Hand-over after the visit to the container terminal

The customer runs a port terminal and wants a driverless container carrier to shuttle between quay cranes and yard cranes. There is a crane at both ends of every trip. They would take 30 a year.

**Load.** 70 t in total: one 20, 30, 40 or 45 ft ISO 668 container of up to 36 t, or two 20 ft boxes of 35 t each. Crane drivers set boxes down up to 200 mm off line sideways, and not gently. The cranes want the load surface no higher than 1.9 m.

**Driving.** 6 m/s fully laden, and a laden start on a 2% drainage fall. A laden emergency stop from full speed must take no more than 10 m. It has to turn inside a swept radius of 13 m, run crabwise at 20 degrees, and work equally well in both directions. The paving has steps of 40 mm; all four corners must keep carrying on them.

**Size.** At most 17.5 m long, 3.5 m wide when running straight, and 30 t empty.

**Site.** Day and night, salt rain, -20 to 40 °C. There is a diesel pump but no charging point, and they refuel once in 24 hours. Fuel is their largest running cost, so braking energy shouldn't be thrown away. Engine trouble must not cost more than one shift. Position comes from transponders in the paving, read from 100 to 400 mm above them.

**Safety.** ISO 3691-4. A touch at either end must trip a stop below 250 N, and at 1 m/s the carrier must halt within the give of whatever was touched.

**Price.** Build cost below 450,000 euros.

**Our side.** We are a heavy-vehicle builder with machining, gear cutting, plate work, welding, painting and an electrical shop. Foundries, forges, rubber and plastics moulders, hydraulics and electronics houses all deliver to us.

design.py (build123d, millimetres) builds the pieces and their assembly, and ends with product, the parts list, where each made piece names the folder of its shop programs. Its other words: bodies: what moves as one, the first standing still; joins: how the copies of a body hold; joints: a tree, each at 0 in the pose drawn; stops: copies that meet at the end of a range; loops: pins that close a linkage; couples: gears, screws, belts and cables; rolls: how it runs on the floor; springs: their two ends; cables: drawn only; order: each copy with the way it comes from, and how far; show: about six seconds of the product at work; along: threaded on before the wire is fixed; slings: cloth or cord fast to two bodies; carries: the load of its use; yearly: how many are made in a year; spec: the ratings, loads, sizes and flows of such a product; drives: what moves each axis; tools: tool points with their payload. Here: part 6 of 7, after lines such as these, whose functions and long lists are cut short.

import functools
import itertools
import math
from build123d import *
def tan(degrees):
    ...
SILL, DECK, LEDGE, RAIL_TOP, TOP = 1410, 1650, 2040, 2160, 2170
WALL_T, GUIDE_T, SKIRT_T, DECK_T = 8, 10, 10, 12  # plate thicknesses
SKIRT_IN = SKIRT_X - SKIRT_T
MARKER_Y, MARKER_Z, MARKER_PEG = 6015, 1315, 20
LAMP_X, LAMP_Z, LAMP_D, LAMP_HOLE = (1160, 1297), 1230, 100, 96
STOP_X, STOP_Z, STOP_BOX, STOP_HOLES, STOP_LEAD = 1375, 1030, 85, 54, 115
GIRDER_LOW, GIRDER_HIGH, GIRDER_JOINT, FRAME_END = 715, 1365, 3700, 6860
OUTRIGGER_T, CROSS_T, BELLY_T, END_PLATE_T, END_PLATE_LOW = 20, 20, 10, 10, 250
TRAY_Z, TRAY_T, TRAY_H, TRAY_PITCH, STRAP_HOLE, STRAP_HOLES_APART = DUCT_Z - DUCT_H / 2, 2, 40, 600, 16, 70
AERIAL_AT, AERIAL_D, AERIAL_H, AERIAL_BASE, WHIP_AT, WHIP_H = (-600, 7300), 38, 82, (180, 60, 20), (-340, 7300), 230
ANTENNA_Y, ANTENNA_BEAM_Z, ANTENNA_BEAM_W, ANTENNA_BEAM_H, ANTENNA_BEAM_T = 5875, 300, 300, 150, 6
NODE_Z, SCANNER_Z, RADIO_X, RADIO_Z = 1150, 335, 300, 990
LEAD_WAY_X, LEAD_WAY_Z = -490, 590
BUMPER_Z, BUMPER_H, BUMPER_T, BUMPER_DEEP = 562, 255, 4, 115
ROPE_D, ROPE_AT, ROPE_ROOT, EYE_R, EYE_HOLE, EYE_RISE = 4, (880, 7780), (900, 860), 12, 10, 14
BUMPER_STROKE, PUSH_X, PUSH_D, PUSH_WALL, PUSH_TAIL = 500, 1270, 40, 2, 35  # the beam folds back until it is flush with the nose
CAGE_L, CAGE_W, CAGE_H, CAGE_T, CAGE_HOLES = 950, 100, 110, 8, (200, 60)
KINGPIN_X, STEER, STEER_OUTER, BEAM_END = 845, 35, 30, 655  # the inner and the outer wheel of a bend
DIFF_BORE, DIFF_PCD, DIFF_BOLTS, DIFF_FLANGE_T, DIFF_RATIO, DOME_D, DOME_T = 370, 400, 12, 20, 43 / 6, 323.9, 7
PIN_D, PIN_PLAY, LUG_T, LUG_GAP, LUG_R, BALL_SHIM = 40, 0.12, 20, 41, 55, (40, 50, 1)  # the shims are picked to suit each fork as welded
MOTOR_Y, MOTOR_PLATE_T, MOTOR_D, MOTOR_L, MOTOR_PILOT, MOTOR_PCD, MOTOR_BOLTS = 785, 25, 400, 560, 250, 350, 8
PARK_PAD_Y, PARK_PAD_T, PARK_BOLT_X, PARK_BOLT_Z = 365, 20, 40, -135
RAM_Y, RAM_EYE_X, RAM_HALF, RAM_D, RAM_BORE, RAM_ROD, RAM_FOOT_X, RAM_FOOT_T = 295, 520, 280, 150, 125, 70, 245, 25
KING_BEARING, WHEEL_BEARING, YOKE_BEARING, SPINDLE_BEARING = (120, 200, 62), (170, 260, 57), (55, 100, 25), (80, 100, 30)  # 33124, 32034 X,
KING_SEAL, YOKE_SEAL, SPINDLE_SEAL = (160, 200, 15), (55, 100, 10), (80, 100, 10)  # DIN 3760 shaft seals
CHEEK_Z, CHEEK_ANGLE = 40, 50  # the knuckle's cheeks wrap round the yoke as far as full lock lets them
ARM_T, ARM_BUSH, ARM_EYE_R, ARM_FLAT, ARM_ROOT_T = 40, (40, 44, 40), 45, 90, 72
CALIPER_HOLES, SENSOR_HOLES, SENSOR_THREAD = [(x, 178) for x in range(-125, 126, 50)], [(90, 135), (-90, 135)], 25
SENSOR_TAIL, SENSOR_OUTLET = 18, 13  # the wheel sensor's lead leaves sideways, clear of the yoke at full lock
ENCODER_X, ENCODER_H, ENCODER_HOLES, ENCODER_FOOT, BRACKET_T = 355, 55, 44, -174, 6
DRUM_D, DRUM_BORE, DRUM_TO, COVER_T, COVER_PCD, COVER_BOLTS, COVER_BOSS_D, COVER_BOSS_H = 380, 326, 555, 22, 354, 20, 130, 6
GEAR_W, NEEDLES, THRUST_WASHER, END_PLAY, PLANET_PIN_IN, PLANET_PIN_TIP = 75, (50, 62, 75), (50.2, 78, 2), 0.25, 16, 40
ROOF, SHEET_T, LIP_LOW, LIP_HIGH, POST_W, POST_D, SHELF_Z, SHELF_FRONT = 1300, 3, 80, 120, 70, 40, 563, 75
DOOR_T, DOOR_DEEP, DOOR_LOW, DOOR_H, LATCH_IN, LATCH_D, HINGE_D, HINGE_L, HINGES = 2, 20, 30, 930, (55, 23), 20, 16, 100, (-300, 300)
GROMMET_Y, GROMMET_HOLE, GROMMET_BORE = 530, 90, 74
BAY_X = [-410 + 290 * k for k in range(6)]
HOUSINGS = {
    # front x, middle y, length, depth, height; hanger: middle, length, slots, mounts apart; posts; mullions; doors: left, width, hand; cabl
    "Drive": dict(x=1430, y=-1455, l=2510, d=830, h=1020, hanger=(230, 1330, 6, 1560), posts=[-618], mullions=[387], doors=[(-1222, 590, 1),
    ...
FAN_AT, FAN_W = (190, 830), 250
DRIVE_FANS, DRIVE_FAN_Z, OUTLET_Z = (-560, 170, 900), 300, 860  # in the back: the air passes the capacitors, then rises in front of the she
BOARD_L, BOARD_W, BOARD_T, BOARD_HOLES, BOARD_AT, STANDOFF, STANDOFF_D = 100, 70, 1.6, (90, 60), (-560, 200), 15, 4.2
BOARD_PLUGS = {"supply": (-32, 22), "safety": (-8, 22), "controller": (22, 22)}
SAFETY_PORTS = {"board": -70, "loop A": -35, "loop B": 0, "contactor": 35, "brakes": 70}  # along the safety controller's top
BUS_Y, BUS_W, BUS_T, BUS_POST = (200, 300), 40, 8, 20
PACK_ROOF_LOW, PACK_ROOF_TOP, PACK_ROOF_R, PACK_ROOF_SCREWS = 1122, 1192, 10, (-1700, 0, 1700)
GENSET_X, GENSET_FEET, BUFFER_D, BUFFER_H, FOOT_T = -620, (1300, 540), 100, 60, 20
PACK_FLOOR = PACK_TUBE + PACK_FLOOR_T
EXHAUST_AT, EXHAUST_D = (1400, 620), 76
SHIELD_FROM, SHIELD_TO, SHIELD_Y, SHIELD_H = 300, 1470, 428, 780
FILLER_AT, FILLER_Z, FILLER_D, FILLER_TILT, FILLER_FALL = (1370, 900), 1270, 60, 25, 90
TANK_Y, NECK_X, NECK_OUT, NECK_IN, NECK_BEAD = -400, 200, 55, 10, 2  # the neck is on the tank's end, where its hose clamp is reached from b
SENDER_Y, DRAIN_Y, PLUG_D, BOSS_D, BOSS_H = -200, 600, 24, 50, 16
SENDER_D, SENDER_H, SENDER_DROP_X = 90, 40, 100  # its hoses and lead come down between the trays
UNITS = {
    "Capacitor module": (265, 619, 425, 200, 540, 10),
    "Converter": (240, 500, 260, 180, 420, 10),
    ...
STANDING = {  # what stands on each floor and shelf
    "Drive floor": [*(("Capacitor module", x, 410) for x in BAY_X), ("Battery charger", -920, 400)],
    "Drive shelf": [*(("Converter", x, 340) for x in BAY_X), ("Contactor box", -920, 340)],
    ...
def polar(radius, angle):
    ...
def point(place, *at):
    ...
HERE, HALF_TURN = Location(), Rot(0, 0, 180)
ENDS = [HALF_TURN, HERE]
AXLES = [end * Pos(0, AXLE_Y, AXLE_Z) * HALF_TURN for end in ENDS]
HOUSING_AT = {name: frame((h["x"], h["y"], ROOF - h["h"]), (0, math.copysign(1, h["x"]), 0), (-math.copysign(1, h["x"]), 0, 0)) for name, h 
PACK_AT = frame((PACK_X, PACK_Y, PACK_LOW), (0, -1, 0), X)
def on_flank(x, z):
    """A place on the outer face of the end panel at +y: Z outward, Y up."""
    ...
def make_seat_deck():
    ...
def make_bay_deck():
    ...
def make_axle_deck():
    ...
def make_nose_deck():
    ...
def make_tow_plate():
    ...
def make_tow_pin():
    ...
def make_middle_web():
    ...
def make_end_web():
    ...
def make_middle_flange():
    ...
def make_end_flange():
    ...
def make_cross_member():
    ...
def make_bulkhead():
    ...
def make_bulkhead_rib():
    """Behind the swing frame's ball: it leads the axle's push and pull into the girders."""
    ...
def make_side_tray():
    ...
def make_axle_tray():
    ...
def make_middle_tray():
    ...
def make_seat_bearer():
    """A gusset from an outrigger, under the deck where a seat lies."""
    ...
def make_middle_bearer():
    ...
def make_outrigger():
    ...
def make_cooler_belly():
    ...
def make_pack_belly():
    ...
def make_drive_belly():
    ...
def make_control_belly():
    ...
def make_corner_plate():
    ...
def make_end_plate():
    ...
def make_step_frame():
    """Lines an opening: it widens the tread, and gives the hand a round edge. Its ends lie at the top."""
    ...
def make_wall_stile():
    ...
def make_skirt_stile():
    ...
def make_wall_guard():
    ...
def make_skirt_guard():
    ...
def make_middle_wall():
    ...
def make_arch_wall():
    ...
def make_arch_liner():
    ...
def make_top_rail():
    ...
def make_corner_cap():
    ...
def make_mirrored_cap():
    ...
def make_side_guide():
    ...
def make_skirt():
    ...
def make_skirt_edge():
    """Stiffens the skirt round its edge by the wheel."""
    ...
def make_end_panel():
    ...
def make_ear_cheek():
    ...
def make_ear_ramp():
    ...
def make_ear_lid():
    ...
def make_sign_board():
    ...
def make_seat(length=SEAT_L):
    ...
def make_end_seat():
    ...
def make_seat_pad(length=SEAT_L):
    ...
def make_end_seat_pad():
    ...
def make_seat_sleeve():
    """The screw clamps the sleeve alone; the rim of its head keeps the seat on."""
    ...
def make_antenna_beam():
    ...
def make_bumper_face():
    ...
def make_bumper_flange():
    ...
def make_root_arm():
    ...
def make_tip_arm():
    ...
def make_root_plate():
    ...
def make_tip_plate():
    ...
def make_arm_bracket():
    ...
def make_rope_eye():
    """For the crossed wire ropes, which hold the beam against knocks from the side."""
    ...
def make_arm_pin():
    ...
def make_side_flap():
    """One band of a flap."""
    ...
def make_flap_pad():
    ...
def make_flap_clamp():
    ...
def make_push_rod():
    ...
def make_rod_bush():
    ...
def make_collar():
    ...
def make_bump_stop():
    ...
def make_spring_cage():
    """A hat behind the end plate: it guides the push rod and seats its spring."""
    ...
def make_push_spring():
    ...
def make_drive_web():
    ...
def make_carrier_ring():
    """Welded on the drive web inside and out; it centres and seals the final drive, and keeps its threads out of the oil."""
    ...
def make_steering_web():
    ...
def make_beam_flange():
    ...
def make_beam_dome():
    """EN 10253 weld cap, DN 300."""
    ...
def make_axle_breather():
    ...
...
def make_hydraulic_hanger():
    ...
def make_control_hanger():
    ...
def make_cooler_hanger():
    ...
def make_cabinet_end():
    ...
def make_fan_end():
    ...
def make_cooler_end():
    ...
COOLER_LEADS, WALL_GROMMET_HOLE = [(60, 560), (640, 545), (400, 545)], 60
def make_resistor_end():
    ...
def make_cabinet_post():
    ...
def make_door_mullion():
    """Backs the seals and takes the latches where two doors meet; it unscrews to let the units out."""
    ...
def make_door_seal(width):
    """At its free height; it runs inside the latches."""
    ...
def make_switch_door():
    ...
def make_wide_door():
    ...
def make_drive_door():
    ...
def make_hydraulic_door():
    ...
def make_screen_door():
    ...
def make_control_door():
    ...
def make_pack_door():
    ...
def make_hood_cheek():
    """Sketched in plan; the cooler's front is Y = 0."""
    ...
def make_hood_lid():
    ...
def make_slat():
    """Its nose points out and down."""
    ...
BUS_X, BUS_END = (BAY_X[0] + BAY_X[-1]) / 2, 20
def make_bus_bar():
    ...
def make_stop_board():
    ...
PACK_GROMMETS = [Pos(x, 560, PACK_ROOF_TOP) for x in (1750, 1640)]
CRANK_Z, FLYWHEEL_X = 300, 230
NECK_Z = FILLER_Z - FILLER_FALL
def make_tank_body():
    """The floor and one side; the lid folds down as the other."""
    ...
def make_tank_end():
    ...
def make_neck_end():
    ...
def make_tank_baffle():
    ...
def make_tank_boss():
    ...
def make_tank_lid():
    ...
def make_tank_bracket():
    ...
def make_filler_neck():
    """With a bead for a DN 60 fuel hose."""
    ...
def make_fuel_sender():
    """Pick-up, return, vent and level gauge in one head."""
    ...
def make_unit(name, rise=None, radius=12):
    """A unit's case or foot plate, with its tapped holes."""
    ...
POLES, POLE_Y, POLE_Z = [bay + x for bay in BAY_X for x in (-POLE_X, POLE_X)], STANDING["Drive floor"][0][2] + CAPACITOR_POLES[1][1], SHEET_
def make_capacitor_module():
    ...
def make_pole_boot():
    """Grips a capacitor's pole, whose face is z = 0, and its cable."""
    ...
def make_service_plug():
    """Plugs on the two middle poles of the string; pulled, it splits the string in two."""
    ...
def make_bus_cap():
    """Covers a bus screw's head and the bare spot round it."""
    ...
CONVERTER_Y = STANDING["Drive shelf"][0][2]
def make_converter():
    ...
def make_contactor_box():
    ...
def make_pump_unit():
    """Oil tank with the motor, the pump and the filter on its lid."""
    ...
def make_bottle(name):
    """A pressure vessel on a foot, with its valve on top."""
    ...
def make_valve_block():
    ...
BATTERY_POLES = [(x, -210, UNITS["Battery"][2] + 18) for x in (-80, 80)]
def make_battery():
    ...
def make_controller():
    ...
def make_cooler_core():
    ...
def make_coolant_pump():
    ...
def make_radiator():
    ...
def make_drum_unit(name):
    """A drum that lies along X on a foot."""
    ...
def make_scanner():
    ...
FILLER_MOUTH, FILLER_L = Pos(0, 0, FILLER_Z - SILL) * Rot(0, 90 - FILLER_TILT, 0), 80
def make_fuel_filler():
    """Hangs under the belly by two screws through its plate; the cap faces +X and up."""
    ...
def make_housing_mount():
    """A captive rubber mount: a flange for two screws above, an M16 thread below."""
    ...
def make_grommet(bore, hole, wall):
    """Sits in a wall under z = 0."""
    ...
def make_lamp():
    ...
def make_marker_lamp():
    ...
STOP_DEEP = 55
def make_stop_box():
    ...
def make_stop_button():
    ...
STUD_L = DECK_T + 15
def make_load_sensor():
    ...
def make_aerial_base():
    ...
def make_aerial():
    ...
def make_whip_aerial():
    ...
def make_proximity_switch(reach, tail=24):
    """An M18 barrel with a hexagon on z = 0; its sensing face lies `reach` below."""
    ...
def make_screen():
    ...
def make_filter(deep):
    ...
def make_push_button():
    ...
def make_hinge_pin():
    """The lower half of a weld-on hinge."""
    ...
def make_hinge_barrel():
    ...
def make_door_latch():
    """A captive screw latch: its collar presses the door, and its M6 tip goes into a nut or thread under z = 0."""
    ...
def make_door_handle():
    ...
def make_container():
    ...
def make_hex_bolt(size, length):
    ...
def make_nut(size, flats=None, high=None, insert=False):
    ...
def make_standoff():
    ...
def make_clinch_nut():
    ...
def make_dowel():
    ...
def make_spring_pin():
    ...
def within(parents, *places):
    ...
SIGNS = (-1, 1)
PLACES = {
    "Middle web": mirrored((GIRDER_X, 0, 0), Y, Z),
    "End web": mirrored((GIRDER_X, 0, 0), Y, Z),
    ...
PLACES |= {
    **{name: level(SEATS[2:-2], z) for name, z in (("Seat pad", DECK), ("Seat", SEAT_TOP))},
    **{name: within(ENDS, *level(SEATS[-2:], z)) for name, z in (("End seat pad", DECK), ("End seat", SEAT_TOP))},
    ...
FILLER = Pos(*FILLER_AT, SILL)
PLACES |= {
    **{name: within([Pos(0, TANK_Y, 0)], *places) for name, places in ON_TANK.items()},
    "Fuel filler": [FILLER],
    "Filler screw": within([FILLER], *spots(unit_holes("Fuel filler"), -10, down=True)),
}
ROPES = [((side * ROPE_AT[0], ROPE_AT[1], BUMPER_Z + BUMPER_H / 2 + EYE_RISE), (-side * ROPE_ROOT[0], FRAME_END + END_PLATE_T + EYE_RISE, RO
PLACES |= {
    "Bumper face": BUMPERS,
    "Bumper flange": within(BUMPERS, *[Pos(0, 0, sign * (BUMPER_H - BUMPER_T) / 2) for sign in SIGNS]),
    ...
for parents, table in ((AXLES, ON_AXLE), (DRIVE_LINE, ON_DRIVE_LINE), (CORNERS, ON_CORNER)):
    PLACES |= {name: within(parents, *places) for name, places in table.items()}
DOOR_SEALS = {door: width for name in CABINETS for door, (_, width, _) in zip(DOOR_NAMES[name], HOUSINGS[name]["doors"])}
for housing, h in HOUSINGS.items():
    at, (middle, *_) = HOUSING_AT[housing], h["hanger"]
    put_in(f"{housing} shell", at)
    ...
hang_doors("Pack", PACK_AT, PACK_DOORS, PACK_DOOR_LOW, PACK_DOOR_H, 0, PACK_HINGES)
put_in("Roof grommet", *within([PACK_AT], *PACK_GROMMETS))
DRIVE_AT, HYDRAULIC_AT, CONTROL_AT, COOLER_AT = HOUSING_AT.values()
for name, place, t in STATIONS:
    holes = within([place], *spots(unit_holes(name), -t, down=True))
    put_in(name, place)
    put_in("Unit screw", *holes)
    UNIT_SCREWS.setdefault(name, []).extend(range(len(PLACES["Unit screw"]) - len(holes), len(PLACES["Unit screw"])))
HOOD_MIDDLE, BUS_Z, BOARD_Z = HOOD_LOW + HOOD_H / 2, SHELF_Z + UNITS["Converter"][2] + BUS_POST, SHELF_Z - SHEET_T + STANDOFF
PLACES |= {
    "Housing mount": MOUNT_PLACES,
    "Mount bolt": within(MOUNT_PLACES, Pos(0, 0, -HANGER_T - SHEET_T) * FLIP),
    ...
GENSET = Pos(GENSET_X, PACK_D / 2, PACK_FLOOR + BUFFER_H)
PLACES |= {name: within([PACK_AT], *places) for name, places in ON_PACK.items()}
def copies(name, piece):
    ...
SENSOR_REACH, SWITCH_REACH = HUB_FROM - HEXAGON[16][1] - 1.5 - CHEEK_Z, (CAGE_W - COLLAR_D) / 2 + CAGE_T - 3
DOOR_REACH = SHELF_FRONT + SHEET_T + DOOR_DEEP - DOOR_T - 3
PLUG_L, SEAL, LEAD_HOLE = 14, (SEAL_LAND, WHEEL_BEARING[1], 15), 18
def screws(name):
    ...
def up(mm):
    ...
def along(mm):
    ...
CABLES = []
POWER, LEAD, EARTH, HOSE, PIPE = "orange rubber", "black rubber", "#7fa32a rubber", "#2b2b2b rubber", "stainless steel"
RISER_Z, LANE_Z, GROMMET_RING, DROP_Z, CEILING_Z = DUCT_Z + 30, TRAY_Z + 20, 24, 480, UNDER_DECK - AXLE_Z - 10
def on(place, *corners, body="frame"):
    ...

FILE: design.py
def cable(d, finish, *legs):
    """A run through corners, each rounded to four diameters or as far as its neighbours leave room."""
    corners = [corner for leg in legs for corner in leg]
    spans = [b[1] - a[1] for a, b in zip(corners, corners[1:])]
    ways = [span.normalized() for span in spans]
    wanted = [0, *(4 * d * tan(a.get_angle(b) / 2) for a, b in zip(ways, ways[1:])), 0]
    room = [min(1, 0.96 * span.length / (a + b + 1e-9)) for span, a, b in zip(spans, wanted, wanted[1:])]
    through = [(*corners[0], ways[0])]
    for k, (body, at) in enumerate(corners[1:-1], 1):
        back = wanted[k] * min(room[k - 1], room[k])
        through += [(body, at - ways[k - 1] * back, ways[k - 1]), (body, at + ways[k] * back, ways[k])] if back > 2 else [(body, at, ways[k])]
    through.append((*corners[-1], ways[-1]))
    CABLES.append({"d": d, "finish": finish, "through": [[body, [round(v, 2) for v in at], [round(v, 4) for v in heading]] for body, at, heading in through]})


GROMMET_PLACES = {**{name: within([at], *grommet_places(name)) for name, at in HOUSING_AT.items()}, "Pack": within([PACK_AT], *PACK_GROMMETS)}


def riser(housing, number, slot, below):
    """From a depth under a housing's roof through its grommet into the side box; slots 1 to 6 lie round slot 0."""
    place = GROMMET_PLACES[housing][number]
    x, y = polar(GROMMET_RING, 60 * slot) if slot else (0, 0)
    return on(place, (x, y, -below), (x, y, RISER_Z + y - place.position.Z))


def duct(start, x, y):
    """From a riser through the girder's web, then along a lane of a tray."""
    _, from_y, from_z = start[-1][1]
    return [*start, *on(HERE, (x, from_y, from_z), (x, from_y + math.copysign(min(250, abs(y - from_y) / 2), y - from_y), LANE_Z), (x, y, LANE_Z))]


def between(start, lane, finish):
    """From one riser to another."""
    return [*start, *on(HERE, *[(lane, leg[-1][1].Y, leg[-1][1].Z) for leg in (start, finish)]), *finish[::-1]]


def to_axle(e, start, drop, *corners):
    """Along the duct to a spot (x, y) over the axle, then down by corners that are fast to the frame."""
    x, y, _ = point(AXLES[e], *drop, 0)
    return [*duct(start, x, y), *on(AXLES[e], *corners)]


CONVERTER_TOP, VALVE_TOP, SHELF_LANE = BUS_Z, SHELF_Z + UNITS["Valve block"][2], SHELF_FRONT / 2
CONTROLLER_X = [x for name, x, _ in STANDING["Control shelf"] if name == "Controller"]
CONTROLLER_BACK, PORT_Z = STANDING["Control shelf"][0][2] + UNITS["Controller"][1] / 2, SHELF_Z + 45
DRIVE_H, COOLER_H, FUSE_TOP = HOUSINGS["Drive"]["h"], HOUSINGS["Cooler"]["h"], SHEET_T + UNITS["Fuse box"][2]
COOLANT_TOP, CORE_TOP, SOCKET_TOP = SHEET_T + UNITS["Coolant pump"][2], SHEET_T + UNITS["Cooler core"][2], PACK_FLOOR + UNITS["Pack socket"][2]


def from_converter(number, slot=0):
    return riser("Drive", number, slot, DRIVE_H - CONVERTER_TOP)


def from_valve(number, slot):
    return riser("Hydraulic", number, slot, DRIVE_H - VALVE_TOP)


def from_socket(slot, number=0):
    start = riser("Pack", number, slot, PACK_ROOF_TOP - SOCKET_TOP)
    return [*start, ("frame", start[-1][1] + Vector(300, 110, 0))]


def from_controller(k, number, slot):
    x = CONTROLLER_X[k] + 30 * (slot - 3)
    return [*on(CONTROL_AT, (x, CONTROLLER_BACK, PORT_Z), (x, GROMMET_Y, PORT_Z), (x, GROMMET_Y, PORT_Z + 120)), *riser("Control", number, slot, 120)]


def from_plug(name):
    x, y = BOARD_AT[0] + BOARD_PLUGS[name][0], BOARD_AT[1] + BOARD_PLUGS[name][1]
    return on(CONTROL_AT, (x, y, BOARD_Z + BOARD_T + 8), (x, y, BOARD_Z + 180))


def from_safety(port):
    name, x, y = STANDING["Control shelf"][-1]
    return on(CONTROL_AT, *[(x + SAFETY_PORTS[port], y, z) for z in (SHELF_Z + UNITS[name][2], BOARD_Z + 180)])


def from_coolant(number, slot, back):
    """From the pump, or from the top of the cooler's core."""
    x = HOUSINGS["Cooler"]["grommets"][number] + 10 * slot
    pump_x = 110 + (x - 130) / 3
    start = [(x, 120, CORE_TOP), (x, 120, CORE_TOP + 90)] if back else [(pump_x, GROMMET_Y, COOLANT_TOP), (pump_x, GROMMET_Y, 650)]
    return [*on(COOLER_AT, *start), *riser("Cooler", number, slot, COOLER_H - CORE_TOP - 90)]


def from_battery(k, pole, rise=380):
    x, y, z = BATTERY_POLES[pole]
    x, y = x + STANDING["Control floor"][k][1], y + STANDING["Control floor"][k][2]
    return on(CONTROL_AT, (x, y, SHEET_T + z), (x, y, rise))


def from_fuses(x, rise=PORT_Z + 35):
    """From the fuse box, up in front of the shelf."""
    return on(CONTROL_AT, (x, 220, FUSE_TOP), (x, 220, 380), (x, SHELF_LANE, 380), (x, SHELF_LANE, rise))


FUSED = {"computer 2": CONTROLLER_X[1], "computer 3": CONTROLLER_X[2], "starter +": 370, "starter -": 395, "node A": 420, "node B": 440, "coolant pump": 460, "valve block": 480, "computer 4": CONTROLLER_X[3]}


def fused(load, slot=0):
    """A load's own way from the fuse box: under the shelf, up in front of it, and with a slot out through the roof."""
    x, y = FUSED[load], 260 + 25 * list(FUSED).index(load)
    start = on(CONTROL_AT, (-600, y, FUSE_TOP), (-600, y, 475), (x, y, 475), (x, SHELF_LANE, 475), (x, SHELF_LANE, 900 if slot else PORT_Z))
    return start + (riser("Control", 3, slot, 120) if slot else on(CONTROL_AT, (x, CONTROLLER_BACK - UNITS["Controller"][1], PORT_Z)))


# Supply rails
#   700 V DC, 300 A, floating, watched by the insulation monitor: generator -> pack socket -> converter 4 -> bus bars -> contactor box -> battery charger.
#     The six capacitor modules, in series through the fused service plug, reach the bus through the contactor box's fuses, precharge and isolator, then converter 2, which charges them from empty.
#     Opening the isolator puts them on the discharge resistor.
#     Converters 1 and 6 drive motors A and B (3 x 70 mm2, 260 A peak); 3 is the brake chopper and feeds the fan inverter; 5 drives the hydraulic pump (56 A).
#     Each power cable has an earth core; housings, cabinet doors and the generator set have straps.
#   24 V, 150 A: battery charger and two batteries -> fuse box -> a fuse and a cable each for the four computers (2 A), the stop board with the safety controller (4 A), the coolant pump (17 A),
#     the valve block (7 A), the node at each end (10 A) and, through the pack socket, the engine's starter (2 x 95 mm2, 400 A while it cranks).
#     Computer 1 feeds the screen and computer 4 its cabinet's fan (1 A each); the charger feeds the drive cabinet's fans. The computers' other leads carry signals.
#   Inputs: resolvers, steering encoders and wheel sensors go to computers 2 (end A) and 3 (end B); antenna, scanner, container sensors, radio, horn and lamps to their end's node, then by CAN.
#   Stop loop, two channels: four stop buttons, four bumper switches, both scanners and both remote stops -> safety controller. Its force-guided relays drop the contactor, the converters' torque
#     and the brake valves: the accumulators then apply the wheel brakes, and springs the parking brakes. They stay off until computer 1 resets them.
#     The stop board switches nothing: it fuses the safety controller's supply, shows each end's state on a lamp, and passes states and reset to and from computer 1.
#     The drive cabinet's three door switches lie in the contactor's coil circuit.
for e, (end, axle) in enumerate(zip("AB", AXLES)):
    swing, grommet = f"axle {end}", 2 * e
    on_axle = functools.partial(on, axle, body=swing)
    box_y, jacket = MOTOR_Y + MOTOR_BOX_Z, math.sqrt((MOTOR_D / 2 - 8) ** 2 - 60 ** 2)
    cable(34, POWER, to_axle(e, from_converter(4 * e), (0, box_y - 60), (0, box_y - 60, 540)), on_axle((0, box_y, 380), (0, box_y, MOTOR_BOX_TOP)))
    cable(10, LEAD, to_axle(e, from_controller(1 + e, grommet, 1), (-45, box_y - 100), (-45, box_y - 100, 560)), on_axle((-70, box_y, 400), (-70, box_y, MOTOR_BOX_TOP)))
    for back, side in enumerate(SIGNS):
        cable(20, HOSE, to_axle(e, from_coolant(grommet, 2 + 3 * back, back), (side * 165, MOTOR_Y + 50), (side * 165, MOTOR_Y + 50, 560)), on_axle((side * 60, MOTOR_Y + 150, 350), (side * 60, MOTOR_Y + 150, jacket)))
    cable(12, HOSE, to_axle(e, from_valve(grommet, 5), (190, 700), (190, 700, 450)), on_axle((170, 660, 150), (170, 660, -145), (0, 660, -145), (0, PARK_PAD_Y + PARK_PAD_T + 160, -145)))
    cable(8, LEAD, to_axle(e, from_controller(1 + e, grommet, 2), (-300, 560), (-300, 560, DROP_Z - 40), (-580, 500, DROP_Z - 40), (-580, 330, DROP_Z - 40)),
          on_axle(*[(x - KINGPIN_X, y, ENCODER_X - ENCODER_H / 2) for x, y in ((220, 95), (0, 95), (0, 55))]))
    for s, side in enumerate(SIGNS):
        on_knuckle = functools.partial(on, axle * Pos(side * KINGPIN_X, 0, 0), body=f"steer {end}{s + 1}")
        up_z, sensor_y = SENSOR_HOLES[0]
        cable(20, HOSE, to_axle(e, from_valve(grommet, 1 + s), (side * RAM_FOOT_X, -RAM_Y - 120), (side * RAM_FOOT_X, -RAM_Y - 120, 520)), on_axle((side * RAM_FOOT_X, -RAM_Y, 250), (side * RAM_FOOT_X, -RAM_Y, RAM_D / 2 + 20)))
        # the brake hose and the sensor's lead come down the kingpin's axis, so that steering does not stretch them
        over_kingpin = lambda y, lane: [(side * 600, y, DROP_Z), (side * 600, y, CEILING_Z), (side * KINGPIN_X, lane, CEILING_Z), (side * KINGPIN_X, lane, 640)]
        cable(12, HOSE, to_axle(e, from_valve(grommet, 3 + s), (side * 320, 470), (side * 320, 470, DROP_Z), *over_kingpin(470, 12)),
              on_knuckle((side * 60, 150, 400), (side * 50, CALIPER_PORT[1], 200), (side * 50, CALIPER_PORT[1], 0), (side * CALIPER_PORT[2], CALIPER_PORT[1], 0)))
        cable(8, LEAD, to_axle(e, from_controller(1 + e, grommet, 3 + s), (side * 330, 500), (side * 330, 500, DROP_Z), *over_kingpin(500, -12)),
              on_knuckle((side * 20, 220, 400), (side * (CHEEK_Z - SENSOR_OUTLET), 220, up_z), (side * (CHEEK_Z - SENSOR_OUTLET), sensor_y + 6, up_z)))

    # the node's trunks and its leads
    at, node_y = ENDS[e], FRAME_END - UNITS["Node"][2] / 2
    node_x, node_low, node_top = UNITS["Node"][0] / 2, NODE_Z - UNITS["Node"][1] / 2, NODE_Z + UNITS["Node"][1] / 2
    for d, x, start in ((12, -24, fused(f"node {end}", 2 + e)), (8, -36, from_controller(3 * e, grommet, 5)), (8, -46, [*from_safety(f"loop {end}"), *riser("Control", grommet, 6, 120)]),
                        *((6, 40 + 8 * k, on(PLACES["Load sensor"][2 * e + k], (0, 0, -STUD_L), (0, 0, RISER_Z - DECK))) for k in range(2))):
        cable(d, LEAD, duct(start, *point(at, x, node_y, 0)[:2]), on(at, (x, node_y, node_top)))
    nose_y, radio_top = FRAME_END + END_PLATE_T + UNITS["Radio"][2] / 2, RADIO_Z + UNITS["Radio"][1] / 2
    for side, name in zip(SIGNS, ("Radio", "Horn")):
        cable(8, LEAD, on(at, (side * (RADIO_X + UNITS[name][0] / 2), nose_y, RADIO_Z), (side * 520, nose_y, RADIO_Z), (side * 520, node_y, RADIO_Z), (side * 160, node_y, RADIO_Z), (side * 160, node_y, node_low)))
    for spot, x in ((AERIAL_AT, -RADIO_X - 50), (WHIP_AT, -RADIO_X + 50)):
        cable(6, LEAD, on(at, (*spot, DECK - STUD_L), (*spot, RISER_Z), (x - 300, 7100, RISER_Z), (x - 300, 7100, NODE_Z), (x, nose_y, NODE_Z), (x, nose_y, radio_top)))
    for tip, root in ROPES:
        cable(ROPE_D, PIPE, on(at * Pos(root), up(EYE_R), up(-2 * EYE_R)), on(at * Pos(tip), along(-2 * EYE_R), along(EYE_R), body=f"bumper {end}"))
    cable(10, LEAD, on(at, (0, node_y, node_low), (0, node_y, 760), (0, ANTENNA_Y, 520), (0, ANTENNA_Y, ANTENNA_BEAM_Z)))
    cable(8, LEAD, on(at, (-140, node_y, node_low), (-140, node_y, 900), (LEAD_WAY_X, node_y, 900), (LEAD_WAY_X, node_y, LEAD_WAY_Z), (LEAD_WAY_X, FRAME_END + 45, LEAD_WAY_Z),
                      (LEAD_WAY_X, FRAME_END + 45, SCANNER_Z), (-UNITS["Scanner"][0] / 2, FRAME_END + 45, SCANNER_Z)))
    for side in SIGNS:
        leave = lambda k, x: on(at, (side * node_x, node_y, node_top - 25 - 45 * k), (side * x, node_y, node_top - 25 - 45 * k))
        switch_x = side * PUSH_X + CAGE_W / 2 + CAGE_T + 24
        cable(6, LEAD, on(at, (side * 70, node_y, node_low), (side * 70, node_y, 820), (switch_x + 50, node_y, 700), (switch_x + 50, node_y, BUMPER_Z), (switch_x, node_y, BUMPER_Z)))
        for k, x in enumerate(LAMP_X):
            cable(6, LEAD, leave(1 + k, 900 + 150 * k), on(at * on_flank(side * x, LAMP_Z), (0, 0, -120), (0, 0, -45)))
        cable(6, LEAD, leave(3, 700), on(at, (side * 1250, MARKER_Y, MARKER_Z), (side * (SKIRT_IN - 6), MARKER_Y, MARKER_Z)))
        cable(8, LEAD, leave(4, 1150), on(at * on_flank(side * STOP_X, STOP_Z), (0, -STOP_LEAD, -120), (0, -STOP_LEAD, STOP_DEEP / 2 + 5), (0, -STOP_BOX / 2 - 28, STOP_DEEP / 2 + 5)))

# drive cabinet
CONVERTER_FRONT, (_, BOX_X, _), CHARGER_FRONT = CONVERTER_Y - UNITS["Converter"][1] / 2, STANDING["Drive shelf"][-1], STANDING["Drive floor"][-1][2] - UNITS["Battery charger"][1] / 2
for left, right in zip(POLES[1::2], POLES[2::2]):
    if not left < BUS_X < right:
        cable(16, POWER, on(DRIVE_AT, (left, POLE_Y, POLE_Z), (left, 20, POLE_Z), (right, 20, POLE_Z), (right, POLE_Y, POLE_Z)))
for k, x in enumerate((POLES[0], POLES[-1])):  # the string's ends, through the contactor box to converter 2
    inlet, z, y = BOX_X + 130 + 45 * k, 460 + 25 * k, 115 + 35 * k
    cable(16, POWER, on(DRIVE_AT, (x, POLE_Y, POLE_Z), (x, 20, POLE_Z), (x, 56, z), (inlet, 56, z), (inlet, 20, 630), (inlet, CONVERTER_FRONT, 630)))
    cable(16, POWER, on(DRIVE_AT, (BOX_X + 150, y, BUS_Z), (BOX_X + 150, y, 920), (BAY_X[1], y, 920), (BAY_X[1], y, BUS_Z - BUS_POST)))
for y in BUS_Y:
    cable(16, POWER, on(DRIVE_AT, (BAY_X[0] - BUS_END, y, BUS_Z + BUS_T / 2), (BAY_X[0] - 160, y, BUS_Z + BUS_T / 2), (BOX_X + 270, y, 790), (BOX_X + UNITS["Contactor box"][0] / 2, y, 790)))
cable(12, POWER, on(DRIVE_AT, (BOX_X - 100, CHARGER_FRONT, 120), (BOX_X - 100, SHELF_LANE, 120), (BOX_X - 100, SHELF_LANE, 620), (BOX_X - 100, CONVERTER_FRONT, 620)))
cable(34, POWER, between(from_converter(2), -160, from_socket(0)))
charger_lead = on(DRIVE_AT, (BOX_X + 90, CHARGER_FRONT, 120), (BOX_X + 90, SHELF_LANE, 120), (BOX_X + 90, 65, 920), (BAY_X[2] + GROMMET_RING, 65, 920))
cable(22, LEAD, between([*charger_lead, *riser("Drive", 1, 6, 100)], 365, [*from_fuses(-660, 900), *riser("Control", 1, 1, 120)]))
cable(8, LEAD, between([*on(DRIVE_AT, (BOX_X, 450, BUS_Z), (BOX_X, 450, 920)), *riser("Drive", 0, 4, 100)], 340, [*from_safety("contactor"), *riser("Control", 1, 2, 120)]))
cable(8, LEAD, between(from_converter(4, 1), 290, from_controller(1, 1, 0)))
cable(8, LEAD, on(DRIVE_AT, (BOX_X + UNITS["Contactor box"][0] / 2, 420, 700), (BAY_X[0] - UNITS["Converter"][0] / 2, 420, 700)))  # torque off
for left, right in zip(BAY_X, BAY_X[1:]):  # from converter to converter: CAN and torque off in front, coolant and its return behind
    for d, finish, face, reach, z in ((8, LEAD, CONVERTER_FRONT, -40, 780), *((16, HOSE, CONVERTER_FRONT + UNITS["Converter"][1], 90, z) for z in (620, 700))):
        cable(d, finish, on(DRIVE_AT, (left + 80, face, z), (left + 80, face + reach, z), (right - 80, face + reach, z), (right - 80, face, z)))
for k, (fan, switch) in enumerate(zip(PLACES["Filter fan"][1:], PLACES["Door switch"])):
    y, z = 780 - 12 * k, 100 - 20 * k
    cable(6, LEAD, on(fan, (0, 15 - FAN_W / 2, y - HOUSINGS["Drive"]["d"])), on(DRIVE_AT, (DRIVE_FANS[k], y, z), (BOX_X, y, z), (BOX_X, CHARGER_FRONT + UNITS["Battery charger"][1], z)))
    x, y = BOX_X - 20 * k, 170 + 12 * k
    cable(6, LEAD, on(switch, (0, 0, 24), (0, 0, y - SHELF_FRONT - SHEET_T)), on(DRIVE_AT, (x, y, 495), (x, SHELF_LANE, 495), (x, SHELF_LANE, 600), (x, CONVERTER_FRONT, 600)))

# control cabinet
for k in (2, 3, 4):
    cable(8, LEAD, fused(f"computer {k}"))
cable(14, LEAD, from_battery(0, 1), from_battery(1, 0)[::-1])
for k, (x, rise) in enumerate(((-470, 380), (-520, 440))):
    cable(14, LEAD, from_battery(k, k, rise), on(CONTROL_AT, (x, 220, rise), (x, 220, FUSE_TOP)))
cable(12, LEAD, from_fuses(-570), on(CONTROL_AT, (-570, 110, 735), (CONTROLLER_X[0] + 60, 110, 735), (CONTROLLER_X[0] + 60, 220, 735), (CONTROLLER_X[0] + 60, 220, SHELF_Z + UNITS["Controller"][2])))
cable(8, LEAD, from_plug("supply"), from_fuses(-615)[::-1])
cable(8, LEAD, between([*from_safety("brakes"), *riser("Control", 2, 0, 120)], 315, from_valve(1, 3)))
cable(8, LEAD, from_plug("safety"), from_safety("board")[::-1])
cable(10, LEAD, from_plug("controller"), on(CONTROL_AT, (CONTROLLER_X[0], 230, BOARD_Z + 180), (CONTROLLER_X[0], 230, SHELF_Z + UNITS["Controller"][2])))
for left, right in zip(CONTROLLER_X, CONTROLLER_X[1:]):
    cable(10, LEAD, on(CONTROL_AT, *[(x, y, PORT_Z) for x, y in ((left + 80, 150), (left + 80, 100), (right - 80, 100), (right - 80, 150))]))
cable(8, LEAD, on(PLACES["Screen"][0], (60, 0, -55), (60, 0, -350)), on(CONTROL_AT, (CONTROLLER_X[0] - 40, 330, SHELF_Z + UNITS["Controller"][2])))
for k, button in enumerate(PLACES["Push button"]):
    cable(4, LEAD, on(button, (0, 0, -45), (0, 0, -70), (0, 130, -70)), on(CONTROL_AT, (CONTROLLER_X[0] - 90 + 20 * k, 90, PORT_Z + 20), (CONTROLLER_X[0] - 90 + 20 * k, 150, PORT_Z + 20)))
cable(6, LEAD, on(PLACES["Filter fan"][0], (60, 0, -90), (60, 0, FAN_AT[0] - 445)), on(CONTROL_AT, (CONTROLLER_X[3], 250, SHELF_Z + UNITS["Controller"][2])))

# hydraulic cabinet
cable(18, POWER, between(from_converter(3), 200, [*on(HYDRAULIC_AT, (-90, 190, 313), (-90, SHELF_LANE, 313), (-90, SHELF_LANE, 930)), *riser("Hydraulic", 1, 0, 90)]))
cable(10, LEAD, between(from_valve(1, 6), 270, from_controller(2, 1, 6)))
cable(8, LEAD, between(from_valve(1, 1), 250, fused("valve block", 6)))
for back, x in enumerate((-140, 40)):  # the coolant of the pump's motor and oil cooler
    start = on(HYDRAULIC_AT, (x, STANDING["Hydraulic floor"][0][2] - UNITS["Pump unit"][1] / 2, 150), (x, SHELF_LANE, 150), (x, SHELF_LANE, 930))
    cable(16, HOSE, between([*start, *riser("Hydraulic", 1, 4 + back, 90)], -300 - 20 * back, from_coolant(2, 3 + 3 * back, back)))
for x, y in ((100, 320), (-100, 560)):  # pressure and return
    cable(24, HOSE, on(HYDRAULIC_AT, (170, y, 383), (170, y, 470), (x, SHELF_LANE, 470), (x, SHELF_LANE, 830), (x, 460, 830), (x, 460, VALVE_TOP)))

for _, x, y in STANDING["Hydraulic shelf"][:3]:
    top = SHELF_Z + UNITS["Accumulator"][2]
    cable(12, HOSE, on(HYDRAULIC_AT, (x, y, top), (x, y, top + 70), (60 + x / 2, 450, top + 70), (60 + x / 2, 450, VALVE_TOP)))

# cooler
COOLER_END, (FAN_LEAD, RESISTOR_LEAD, RESISTOR_HOSES) = HOUSINGS["Cooler"]["l"] / 2, COOLER_LEADS
cable(20, POWER, between(from_converter(1), -200, [*on(COOLER_AT, (COOLER_END + 95, 480, 470), (COOLER_END + 95, 480, RESISTOR_LEAD[1]), (COOLER_END + 95, *RESISTOR_LEAD), (300, *RESISTOR_LEAD)), *riser("Cooler", 1, 0, 300)]))
cable(10, POWER, between(from_converter(1, 3), -230, [*on(COOLER_AT, (COOLER_END + 50, 540, 620), (COOLER_END + 50, 540, 562), (COOLER_END + 50, 640, 562), (300, 640, 562)), *riser("Cooler", 1, 6, 280)]))
cable(8, POWER, on(COOLER_AT, (COOLER_END + 50, 160, 620), (COOLER_END + 50, 160, FAN_LEAD[1]), (COOLER_END + 50, *FAN_LEAD), (490, *FAN_LEAD), (490, 140, FAN_LEAD[1]), (UNITS["Cooler core"][0] / 2, 140, FAN_LEAD[1])))
cable(8, LEAD, between([*on(COOLER_AT, (110, 580, COOLANT_TOP), (110, 580, 650)), *riser("Cooler", 1, 3, 200)], -280, from_controller(1, 1, 4)))
cable(12, LEAD, between([*on(COOLER_AT, (130, 590, COOLANT_TOP), (130, 590, 650)), *riser("Cooler", 1, 1, 200)], 230, fused("coolant pump", 5)))
cable(20, "#8d8f8c rubber", on(COOLER_AT, (COOLER_END + 55, 90, 780), (COOLER_END + 55, -30, 780), (COOLER_END - 30, -150, 640), (COOLER_END - 30, -150, 430), (COOLER_END + 60, -50, 270), (COOLER_END + 60, 30, 270)))  # conduit to the resistor's thermostat
for side, x, inlet in ((1, 330, (230, 480, 50)), (-1, 400, (400, 185, 50))):  # the resistor's coolant, from the pump and back to the core
    y, z = RESISTOR_HOSES[0] + 12 * side, RESISTOR_HOSES[1]
    cable(16, HOSE, on(COOLER_AT, (COOLER_END + 110, y, 470), (COOLER_END + 110, y, z), (x, y, z), (x, max(y, inlet[1]), 50), inlet))
cable(30, HOSE, on(COOLER_AT, (-10, GROMMET_Y, 50), (-390, GROMMET_Y, 50), (-390, 185, 50)))
for back, slot in enumerate((3, 6)):  # the converters' coolant
    cable(16, HOSE, between(from_coolant(0, slot, back), -330 - 25 * back, from_converter(3, 2 + 3 * back)))

# power pack and tank
SOCKET_X, PACK_CRANK = STANDING["Pack floor"][-1][1] - UNITS["Pack socket"][0] / 2, GENSET.position.Z + CRANK_Z
RADIATOR_BACK, SILENCER_AT, FILTER_AT, BOTTLE_AT = STANDING["Pack floor"][0][1] + UNITS["Radiator"][0] / 2, *(at for _, *at in STANDING["Pack floor"][1:4])


def past_shield(y, z):
    """From the pack's socket to a lane on the heat shield's cool side."""
    return on(PACK_AT, (SOCKET_X, 500, z), (SHIELD_TO + 25, 500, z), (SHIELD_TO + 25, y, z))


cable(34, POWER, on(PACK_AT, (-60, 360, PACK_CRANK + 350), (-60, 360, 950), (1250, 360, 950), (1470, 500, 950), (SOCKET_X, 500, 950)))
for d, finish, z in ((12, HOSE, 630), (12, HOSE, 655), (10, LEAD, 680)):  # fuel, its return, and the engine's controls with the starter's solenoid
    cable(d, finish, past_shield(170, z), on(PACK_AT, (-1110, 170, z)))
for k, pole in enumerate("+-"):
    x, y = -520 - 30 * k, 110 - 22 * k
    cable(18, LEAD, between(fused(f"starter {pole}", 1 + 3 * k), -215 - 30 * k, from_socket(1 + 3 * k, 1)))
    cable(18, LEAD, past_shield(y, 600 - 25 * k), on(PACK_AT, (200, y, 600 - 25 * k), (-150, y, 316), (x, y, 316), (x, 175, 316)))
cable(8, LEAD, on(PACK_AT, (BOTTLE_AT[0], 450, 820), (*BOTTLE_AT, 820), (*BOTTLE_AT, PACK_FLOOR + UNITS["Fire bottle"][2])))
cable(EXHAUST_D, PIPE, on(PACK_AT, (-640, 675, 756), (300, 675, 756), (600, SILENCER_AT[1], 756), (600, SILENCER_AT[1], 526)))
cable(EXHAUST_D, PIPE, on(PACK_AT, (SILENCER_AT[0] + UNITS["Silencer"][0] / 2, SILENCER_AT[1], 366), (*EXHAUST_AT, 366), (*EXHAUST_AT, 20)))
cable(70, HOSE, on(PACK_AT, (*FILTER_AT, 526), (*FILTER_AT, 826), (-550, FILTER_AT[1], 826)))
cable(40, HOSE, on(PACK_AT, (RADIATOR_BACK, 160, 960), (-1200, 160, 960), (-1200, 326, 960)))
cable(40, HOSE, on(PACK_AT, (RADIATOR_BACK, 150, 260), (-1100, 150, 260), (-1100, 286, 260)))
cable(10, LEAD, between(from_socket(5), -260, from_controller(2, 1, 5)))
_, SENDER_AT, SENDER_TOP = point(PLACES["Fuel sender"][0], 0, 0, SENDER_H)


def to_sender(side, x, y):
    """Down past one side of the middle tray, then under it to a port of the sender."""
    return on(Pos(0, SENDER_AT + y, 0), (side * SENDER_DROP_X, 0, RISER_Z), (side * SENDER_DROP_X, 0, TRAY_Z - 20), (x, 0, SENDER_TOP + 35), (x, 0, SENDER_TOP))


for slot, x in ((1, -20), (3, 0)):
    cable(12, HOSE, from_socket(slot), to_sender(-1, x, x))
cable(6, LEAD, duct(from_controller(2, 1, 3), 12, SENDER_AT + 250), on(HERE, (12, SENDER_AT + 130, RISER_Z)), to_sender(1, 12, 20))
cable(FILLER_D, HOSE, on(FILLER * FILLER_MOUTH, (0, 0, -FILLER_L / 2), (0, 0, -100)), on(HERE, (NECK_X, FILLER_AT[1], NECK_Z)), on(PLACES["Filler neck"][0], (0, 0, NECK_OUT)))

# earth straps
for housing, at in HOUSING_AT.items():
    top = HOUSINGS[housing]["h"]
    cable(8, EARTH, on(at, (-50, 130, top), (-50, 130, top + 55), (50, 130, top + 55), (50, 130, top + SILL - ROOF)))
for door, post in zip(DOOR_SEALS, (0, 1, 2, 3, 5, 6)):
    edge = (PLACES[door][0].inverse() * PLACES["Cabinet post"][post]).position.X + POST_W / 2
    cable(6, EARTH, on(PLACES[door][0], (edge + 90, -360, DOOR_DEEP - DOOR_T), (edge + 90, -360, -25), (edge + 90, -240, -25), (edge, -240, -25)))
FOOT_X, FOOT_Z = GENSET_X + GENSET_FEET[0] / 2 + 55, PACK_FLOOR + BUFFER_H + FOOT_T / 2
cable(8, EARTH, on(PACK_AT, (FOOT_X, 160, FOOT_Z), (FOOT_X + 90, 160, FOOT_Z), (FOOT_X + 90, 160, PACK_FLOOR)))


if __name__ == "__main__":
    assembly = Compound(children=[
        *copies("Middle web", make_middle_web()),  # Middle web
        *copies("End web", make_end_web()),  # End web
        *copies("Middle flange", make_middle_flange()),  # Middle flange
        *copies("End flange", make_end_flange()),  # End flange
        *copies("Cross member", make_cross_member()),  # Cross member
        *copies("Bulkhead", make_bulkhead()),  # Bulkhead
        *copies("Bulkhead rib", make_bulkhead_rib()),  # Bulkhead rib
        *copies("Side tray", make_side_tray()),  # Side tray
        *copies("Axle tray", make_axle_tray()),  # Axle tray
        *copies("Middle tray", make_middle_tray()),  # Middle tray
        *copies("Seat bearer", make_seat_bearer()),  # Seat bearer
        *copies("Middle bearer", make_middle_bearer()),  # Middle bearer
        *copies("Outrigger", make_outrigger()),  # Outrigger
        *copies("Cooler belly", make_cooler_belly()),  # Cooler belly
        *copies("Drive belly", make_drive_belly()),  # Drive belly
        *copies("Pack belly", make_pack_belly()),  # Pack belly
        *copies("Control belly", make_control_belly()),  # Control belly
        *copies("Corner plate", make_corner_plate()),  # Corner plate
        *copies("Seat deck", make_seat_deck()),  # Seat deck
        *copies("Bay deck", make_bay_deck()),  # Bay deck
        *copies("Axle deck", make_axle_deck()),  # Axle deck
        *copies("Nose deck", make_nose_deck()),  # Nose deck
        *copies("End plate", make_end_plate()),  # End plate
        *copies("Tow plate", make_tow_plate()),  # Tow plate
        *copies("Tow pin", make_tow_pin()),  # Tow pin
        *copies("Middle wall", make_middle_wall()),  # Middle wall
        *copies("Arch wall", make_arch_wall()),  # Arch wall
        *copies("Arch liner", make_arch_liner()),  # Arch liner
        *copies("Top rail", make_top_rail()),  # Top rail
        *copies("Side guide", make_side_guide()),  # Side guide
        *copies("Corner cap", make_corner_cap()),  # Corner cap
        *copies("Mirrored cap", make_mirrored_cap()),  # Mirrored cap
        *copies("Skirt", make_skirt()),  # Skirt
        *copies("Skirt edge", make_skirt_edge()),  # Skirt edge
        *copies("Step frame", make_step_frame()),  # Step frame
        *copies("Wall stile", make_wall_stile()),  # Wall stile
        *copies("Skirt stile", make_skirt_stile()),  # Skirt stile
        *copies("Wall guard", make_wall_guard()),  # Wall guard
        *copies("Skirt guard", make_skirt_guard()),  # Skirt guard
        *copies("End panel", make_end_panel()),  # End panel
        *copies("Ear cheek", make_ear_cheek()),  # Ear cheek
        *copies("Ear ramp", make_ear_ramp()),  # Ear ramp
        *copies("Ear lid", make_ear_lid()),  # Ear lid
        *copies("Antenna beam", make_antenna_beam()),  # Antenna beam
        *copies("Sign board", make_sign_board()),  # Sign board
        *copies("Seat pad", make_seat_pad()),  # Seat pad
        *copies("End seat pad", make_end_seat_pad()),  # End seat pad
        *copies("Seat sleeve", make_seat_sleeve()),  # Seat sleeve
        *copies("Seat", make_seat()),  # Seat
        *copies("End seat", make_end_seat()),  # End seat
        *screws("Seat screw"),  # Seat screw
        *copies("Load sensor", make_load_sensor()),  # Load sensor
        *copies("Aerial base", make_aerial_base()),  # Aerial base
        *copies("Aerial", make_aerial()),  # Aerial
        *copies("Whip aerial", make_whip_aerial()),  # Whip aerial
        *copies("Lamp grommet", make_grommet(LAMP_HOLE - 8, LAMP_HOLE, WALL_T)),  # Lamp grommet
        *copies("Lamp", make_lamp()),  # Lamp
        *copies("Marker lamp", make_marker_lamp()),  # Marker lamp
        *copies("Stop box", make_stop_box()),  # Stop box
        *copies("Stop button", make_stop_button()),  # Stop button
        *screws("Stop box screw"),  # Stop box screw
        *copies("Lead grommet", make_grommet(LEAD_HOLE - 8, LEAD_HOLE, WALL_T)),  # Lead grommet
        *copies("Container", make_container()),  # Container
        *copies("Tank body", make_tank_body()),  # Tank body
        *copies("Tank end", make_tank_end()),  # Tank end
        *copies("Neck end", make_neck_end()),  # Neck end
        *copies("Tank baffle", make_tank_baffle()),  # Tank baffle
        *copies("Tank lid", make_tank_lid()),  # Tank lid
        *copies("Tank bracket", make_tank_bracket()),  # Tank bracket
        *screws("Tank bolt"),  # Tank bolt
        *copies("Filler neck", make_filler_neck()),  # Filler neck
        *copies("Tank boss", make_tank_boss()),  # Tank boss
        *copies("Fuel sender", make_fuel_sender()),  # Fuel sender
        *copies("Tank plug", make_hex_bolt(PLUG_D, PLUG_L)),  # Tank plug
        *copies("Fuel filler", make_fuel_filler()),  # Fuel filler
        *screws("Filler screw"),  # Filler screw
        *copies("Bumper face", make_bumper_face()),  # Bumper face
        *copies("Bumper flange", make_bumper_flange()),  # Bumper flange
        *copies("Side flap", make_side_flap()),  # Side flap
        *copies("Flap pad", make_flap_pad()),  # Flap pad
        *copies("Flap clamp", make_flap_clamp()),  # Flap clamp
        *screws("Flap screw"),  # Flap screw
        *copies("Arm bracket", make_arm_bracket()),  # Arm bracket
        *copies("Root arm", make_root_arm()),  # Root arm
        *copies("Tip arm", make_tip_arm()),  # Tip arm
        *copies("Root plate", make_root_plate()),  # Root plate
        *copies("Tip plate", make_tip_plate()),  # Tip plate
        *copies("Rope eye", make_rope_eye()),  # Rope eye
        *copies("Arm pin", make_arm_pin()),  # Arm pin
        *copies("Arm washer", make_bush(17, 30, 3)),  # Arm washer
        *copies("Arm nut", make_nut(16, insert=True)),  # Arm nut
        *copies("Push rod", make_push_rod()),  # Push rod
        *copies("Collar", make_collar()),  # Collar
        *copies("Collar pin", make_spring_pin()),  # Collar pin
        *copies("Bump stop", make_bump_stop()),  # Bump stop
        *copies("Rod bush", make_rod_bush()),  # Rod bush
        *copies("Push spring", make_push_spring()),  # Push spring
        *copies("Spring cage", make_spring_cage()),  # Spring cage
        *screws("Cage screw"),  # Cage screw
        *copies("Bumper switch", make_proximity_switch(SWITCH_REACH)),  # Bumper switch
        *copies("Drive web", make_drive_web()),  # Drive web
        *copies("Carrier ring", make_carrier_ring()),  # Carrier ring
        *copies("Carrier O-ring", make_o_ring(DIFF_BORE)),  # Carrier O-ring
        *copies("Steering web", make_steering_web()),  # Steering web
        *copies("Beam dome", make_beam_dome()),  # Beam dome
        *copies("Beam flange", make_beam_flange()),  # Beam flange
        *copies("Beam rib", make_beam_rib()),  # Beam rib
        *copies("Axle plug", make_hex_bolt(PLUG_D, PLUG_L)),  # Axle plug
        *copies("Axle breather", make_axle_breather()),  # Axle breather
        *copies("Saddle", make_saddle()),  # Saddle
        *copies("Saddle gusset", make_saddle_gusset()),  # Saddle gusset
        *copies("Spring stool", make_spring_stool()),  # Spring stool
        *copies("Stool web", make_stool_web()),  # Stool web
        *copies("Stool rib", make_stool_rib()),  # Stool rib
        *copies("Rubber spring", make_rubber_spring()),  # Rubber spring
        *copies("Check rod", make_check_rod()),  # Check rod
        *copies("Swing arm", make_swing_arm()),  # Swing arm
        *copies("Swing tube", make_swing_tube()),  # Swing tube
        *copies("Swing nose", make_swing_nose()),  # Swing nose
        *copies("Nose gusset", make_nose_gusset()),  # Nose gusset
        *copies("Motor plate", make_motor_plate()),  # Motor plate
        *copies("Ball lug", make_ball_lug()),  # Ball lug
        *copies("Axle lug", make_axle_lug()),  # Axle lug
        *copies("Frame lug", make_frame_lug()),  # Frame lug
        *copies("Cross link", make_cross_link()),  # Cross link
        *copies("Rod end", make_rod_end()),  # Rod end
        *copies("Rod end ball", make_rod_end_ball()),  # Rod end ball
        *copies("Link pin", make_link_pin()),  # Link pin
        *copies("Pin nipple", make_grease_nipple()),  # Pin nipple
        *copies("Ball shim", make_bush(*BALL_SHIM)),  # Ball shim
        *copies("Stop washer", make_stop_washer()),  # Stop washer
        *copies("Pin nut", make_nut(24, insert=True)),  # Pin nut
        *copies("Steering barrel", make_steering_barrel()),  # Steering barrel
        *copies("Steering rod", make_steering_rod()),  # Steering rod
        *screws("Barrel bolt"),  # Barrel bolt
        *copies("Tie plate", make_tie_plate()),  # Tie plate
        *copies("Tie web", make_tie_web()),  # Tie web
        *copies("Wheel sensor", make_proximity_switch(SENSOR_REACH, SENSOR_TAIL)),  # Wheel sensor
        *copies("Crown wheel", make_crown_wheel()),  # Crown wheel
        *copies("Encoder bracket", make_encoder_bracket()),  # Encoder bracket
        *screws("Bracket screw"),  # Bracket screw
        *copies("Steering encoder", make_steering_encoder()),  # Steering encoder
        *screws("Encoder screw"),  # Encoder screw
        *copies("Encoder magnet", make_encoder_magnet()),  # Encoder magnet
        *copies("Final drive", make_final_drive()),  # Final drive
        *copies("Pinion", make_pinion()),  # Pinion
        *screws("Final drive bolt"),  # Final drive bolt
        *copies("Parking disc", make_parking_disc()),  # Parking disc
        *copies("Parking caliper", make_parking_caliper()),  # Parking caliper
        *screws("Parking bolt"),  # Parking bolt
        *copies("Cardan shaft", make_cardan_shaft()),  # Cardan shaft
        *screws("Pinion bolt"),  # Pinion bolt
        *screws("Rotor bolt"),  # Rotor bolt
        *copies("Motor stator", make_motor_stator()),  # Motor stator
        *copies("Motor rotor", make_motor_rotor()),  # Motor rotor
        *screws("Motor bolt"),  # Motor bolt
        *copies("Yoke", make_yoke()),  # Yoke
        *copies("Yoke race", make_yoke_race()),  # Yoke race
        *copies("Yoke bearing", make_yoke_bearing()),  # Yoke bearing
        *copies("Knuckle", make_knuckle()),  # Knuckle
        *copies("Half shaft", make_half_shaft()),  # Half shaft
        *copies("Joint bell", make_joint_bell()),  # Joint bell
        *copies("Spindle", make_spindle()),  # Spindle
        *copies("Spindle bearing", make_bush(*SPINDLE_BEARING)),  # Spindle bearing
        *copies("Hub", make_hub()),  # Hub
        *copies("Brake disc", make_brake_disc()),  # Brake disc
        *copies("Brake caliper", make_brake_caliper()),  # Brake caliper
        *copies("Gear drum", make_gear_drum()),  # Gear drum
        *copies("Planet carrier", make_planet_carrier()),  # Planet carrier
        *copies("Sun shaft", make_sun_shaft()),  # Sun shaft
        *copies("Ring gear", make_ring_gear()),  # Ring gear
        *copies("Ring carrier", make_ring_carrier()),  # Ring carrier
        *copies("Yoke seal", make_bush(*YOKE_SEAL)),  # Yoke seal
        *copies("King seal", make_bush(*KING_SEAL)),  # King seal
        *copies("King shim", make_king_shim()),  # King shim
        *copies("King cup", make_bearing_cup(KING_BEARING)),  # King cup
        *copies("King cone", make_bearing_cone(KING_BEARING)),  # King cone
        *copies("Kingpin", make_kingpin()),  # Kingpin
        *copies("King cover", make_king_cover()),  # King cover
        *copies("King nipple", make_grease_nipple()),  # King nipple
        *screws("Kingpin bolt"),  # Kingpin bolt
        *copies("Steering arm", make_steering_arm()),  # Steering arm
        *screws("Arm bolt"),  # Arm bolt
        *copies("Arm dowel", make_dowel()),  # Arm dowel
        *copies("Arm bush", make_bush(*ARM_BUSH)),  # Arm bush
        *copies("Spindle seal", make_bush(*SPINDLE_SEAL)),  # Spindle seal
        *screws("Spindle bolt"),  # Spindle bolt
        *screws("Caliper bolt"),  # Caliper bolt
        *copies("Hub seal", make_bush(*SEAL)),  # Hub seal
        *copies("Wheel cup", make_bearing_cup(WHEEL_BEARING)),  # Wheel cup
        *copies("Wheel cone", make_bearing_cone(WHEEL_BEARING)),  # Wheel cone
        *screws("Disc bolt"),  # Disc bolt
        *screws("Ring screw"),  # Ring screw
        *copies("Spindle nut", make_spindle_nut()),  # Spindle nut
        *copies("Drum O-ring", make_o_ring(DRUM_BORE)),  # Drum O-ring
        *copies("Planet pin", make_planet_pin()),  # Planet pin
        *copies("Planet cage", make_planet_cage()),  # Planet cage
        *screws("Post screw"),  # Post screw
        *copies("Thrust washer", make_bush(*THRUST_WASHER)),  # Thrust washer
        *copies("Planet", make_planet()),  # Planet
        *copies("Needle bearing", make_bush(NEEDLES[0] + 0.06, *NEEDLES[1:])),  # Needle bearing
        *screws("Cover bolt"),  # Cover bolt
        *copies("Oil plug", make_hex_bolt(PLUG_D, PLUG_L)),  # Oil plug
        *copies("Rim", make_rim()),  # Rim
        *copies("Rim ring", make_rim_ring()),  # Rim ring
        *copies("Tyre", make_tyre()),  # Tyre
        *screws("Wheel bolt"),  # Wheel bolt
        *copies("Drive shell", make_drive_shell()),  # Drive shell
        *copies("Drive roof", make_drive_roof()),  # Drive roof
        *copies("Drive hanger", make_drive_hanger()),  # Drive hanger
        *copies("Roof grommet", make_grommet(GROMMET_BORE, GROMMET_HOLE, SHEET_T)),  # Roof grommet
        *copies("Clinch nut", make_clinch_nut()),  # Clinch nut
        *copies("Door mullion", make_door_mullion()),  # Door mullion
        *screws("Mullion screw"),  # Mullion screw
        *copies("Cabinet end", make_cabinet_end()),  # Cabinet end
        *copies("Drive shelf", make_drive_shelf()),  # Drive shelf
        *copies("Cabinet post", make_cabinet_post()),  # Cabinet post
        *copies("Switch door", make_switch_door()),  # Switch door
        *copies("Hinge pin", make_hinge_pin()),  # Hinge pin
        *copies("Hinge barrel", make_hinge_barrel()),  # Hinge barrel
        *copies("Wide door", make_wide_door()),  # Wide door
        *copies("Drive door", make_drive_door()),  # Drive door
        *copies("Door latch", make_door_latch()),  # Door latch
        *copies("Hydraulic shell", make_hydraulic_shell()),  # Hydraulic shell
        *copies("Hydraulic roof", make_hydraulic_roof()),  # Hydraulic roof
        *copies("Hydraulic hanger", make_hydraulic_hanger()),  # Hydraulic hanger
        *copies("Hydraulic shelf", make_hydraulic_shelf()),  # Hydraulic shelf
        *copies("Hydraulic door", make_hydraulic_door()),  # Hydraulic door
        *copies("Control shell", make_control_shell()),  # Control shell
        *copies("Control roof", make_control_roof()),  # Control roof
        *copies("Control hanger", make_control_hanger()),  # Control hanger
        *copies("Fan end", make_fan_end()),  # Fan end
        *copies("Control shelf", make_control_shelf()),  # Control shelf
        *copies("Screen door", make_screen_door()),  # Screen door
        *copies("Control door", make_control_door()),  # Control door
        *copies("Cooler shell", make_cooler_shell()),  # Cooler shell
        *copies("Cooler roof", make_cooler_roof()),  # Cooler roof
        *copies("Cooler hanger", make_cooler_hanger()),  # Cooler hanger
        *copies("Cooler end", make_cooler_end()),  # Cooler end
        *copies("Resistor end", make_resistor_end()),  # Resistor end
        *copies("Pack door", make_pack_door()),  # Pack door
        *copies("Capacitor module", make_capacitor_module()),  # Capacitor module
        *screws("Unit screw"),  # Unit screw
        *copies("Battery charger", make_unit("Battery charger")),  # Battery charger
        *copies("Converter", make_converter()),  # Converter
        *copies("Contactor box", make_contactor_box()),  # Contactor box
        *copies("Pump unit", make_pump_unit()),  # Pump unit
        *copies("Accumulator", make_bottle("Accumulator")),  # Accumulator
        *copies("Valve block", make_valve_block()),  # Valve block
        *copies("Battery", make_battery()),  # Battery
        *copies("Fuse box", make_unit("Fuse box")),  # Fuse box
        *copies("Controller", make_controller()),  # Controller
        *copies("Cooler core", make_cooler_core()),  # Cooler core
        *copies("Coolant pump", make_coolant_pump()),  # Coolant pump
        *copies("Fan inverter", make_unit("Fan inverter")),  # Fan inverter

        *copies("Brake resistor", make_unit("Brake resistor")),  # Brake resistor
        *copies("Radiator", make_radiator()),  # Radiator
        *copies("Silencer", make_drum_unit("Silencer")),  # Silencer
        *copies("Air filter", make_drum_unit("Air filter")),  # Air filter
        *copies("Fire bottle", make_bottle("Fire bottle")),  # Fire bottle
        *copies("Pack socket", make_unit("Pack socket")),  # Pack socket
        *copies("Antenna", make_unit("Antenna")),  # Antenna
        *copies("Scanner", make_scanner()),  # Scanner
        *copies("Node", make_unit("Node")),  # Node
        *copies("Radio", make_unit("Radio")),  # Radio
        *copies("Horn", make_unit("Horn", radius=60)),  # Horn
        *copies("Housing mount", make_housing_mount()),  # Housing mount
        *screws("Mount bolt"),  # Mount bolt
        *screws("Mount screw"),  # Mount screw
        *copies("Hood cheek", make_hood_cheek()),  # Hood cheek
        *copies("Hood lid", make_hood_lid()),  # Hood lid
        *copies("Slat", make_slat()),  # Slat
        *screws("Hood screw"),  # Hood screw
        *copies("Bus bar", make_bus_bar()),  # Bus bar
        *screws("Bus screw"),  # Bus screw
        *copies("Bus cap", make_bus_cap()),  # Bus cap
        *copies("Pole boot", make_pole_boot()),  # Pole boot
        *copies("Service plug", make_service_plug()),  # Service plug
        *copies("Door switch", make_proximity_switch(DOOR_REACH)),  # Door switch
        *copies("Safety controller", make_unit("Safety controller", radius=4)),  # Safety controller
        *copies("Standoff", make_standoff()),  # Standoff
        *copies("Stop board", make_stop_board()),  # Stop board
        *screws("Board screw"),  # Board screw
        *copies("Screen", make_screen()),  # Screen
        *copies("Push button", make_push_button()),  # Push button
        *copies("Filter fan", make_filter(90)),  # Filter fan
        *copies("Inlet filter", make_filter(25)),  # Inlet filter
        *copies("Outlet filter", make_filter(25)),  # Outlet filter
        *copies("Wall grommet", make_grommet(WALL_GROMMET_HOLE - 10, WALL_GROMMET_HOLE, SHEET_T)),  # Wall grommet
        *copies("Switch door seal", make_door_seal(DOOR_SEALS["Switch door"])),  # Switch door seal
        *copies("Wide door seal", make_door_seal(DOOR_SEALS["Wide door"])),  # Wide door seal
        *copies("Drive door seal", make_door_seal(DOOR_SEALS["Drive door"])),  # Drive door seal
        *copies("Hydraulic door seal", make_door_seal(DOOR_SEALS["Hydraulic door"])),  # Hydraulic door seal
        *copies("Screen door seal", make_door_seal(DOOR_SEALS["Screen door"])),  # Screen door seal
        *copies("Control door seal", make_door_seal(DOOR_SEALS["Control door"])),  # Control door seal
        *copies("Door handle", make_door_handle()),  # Door handle
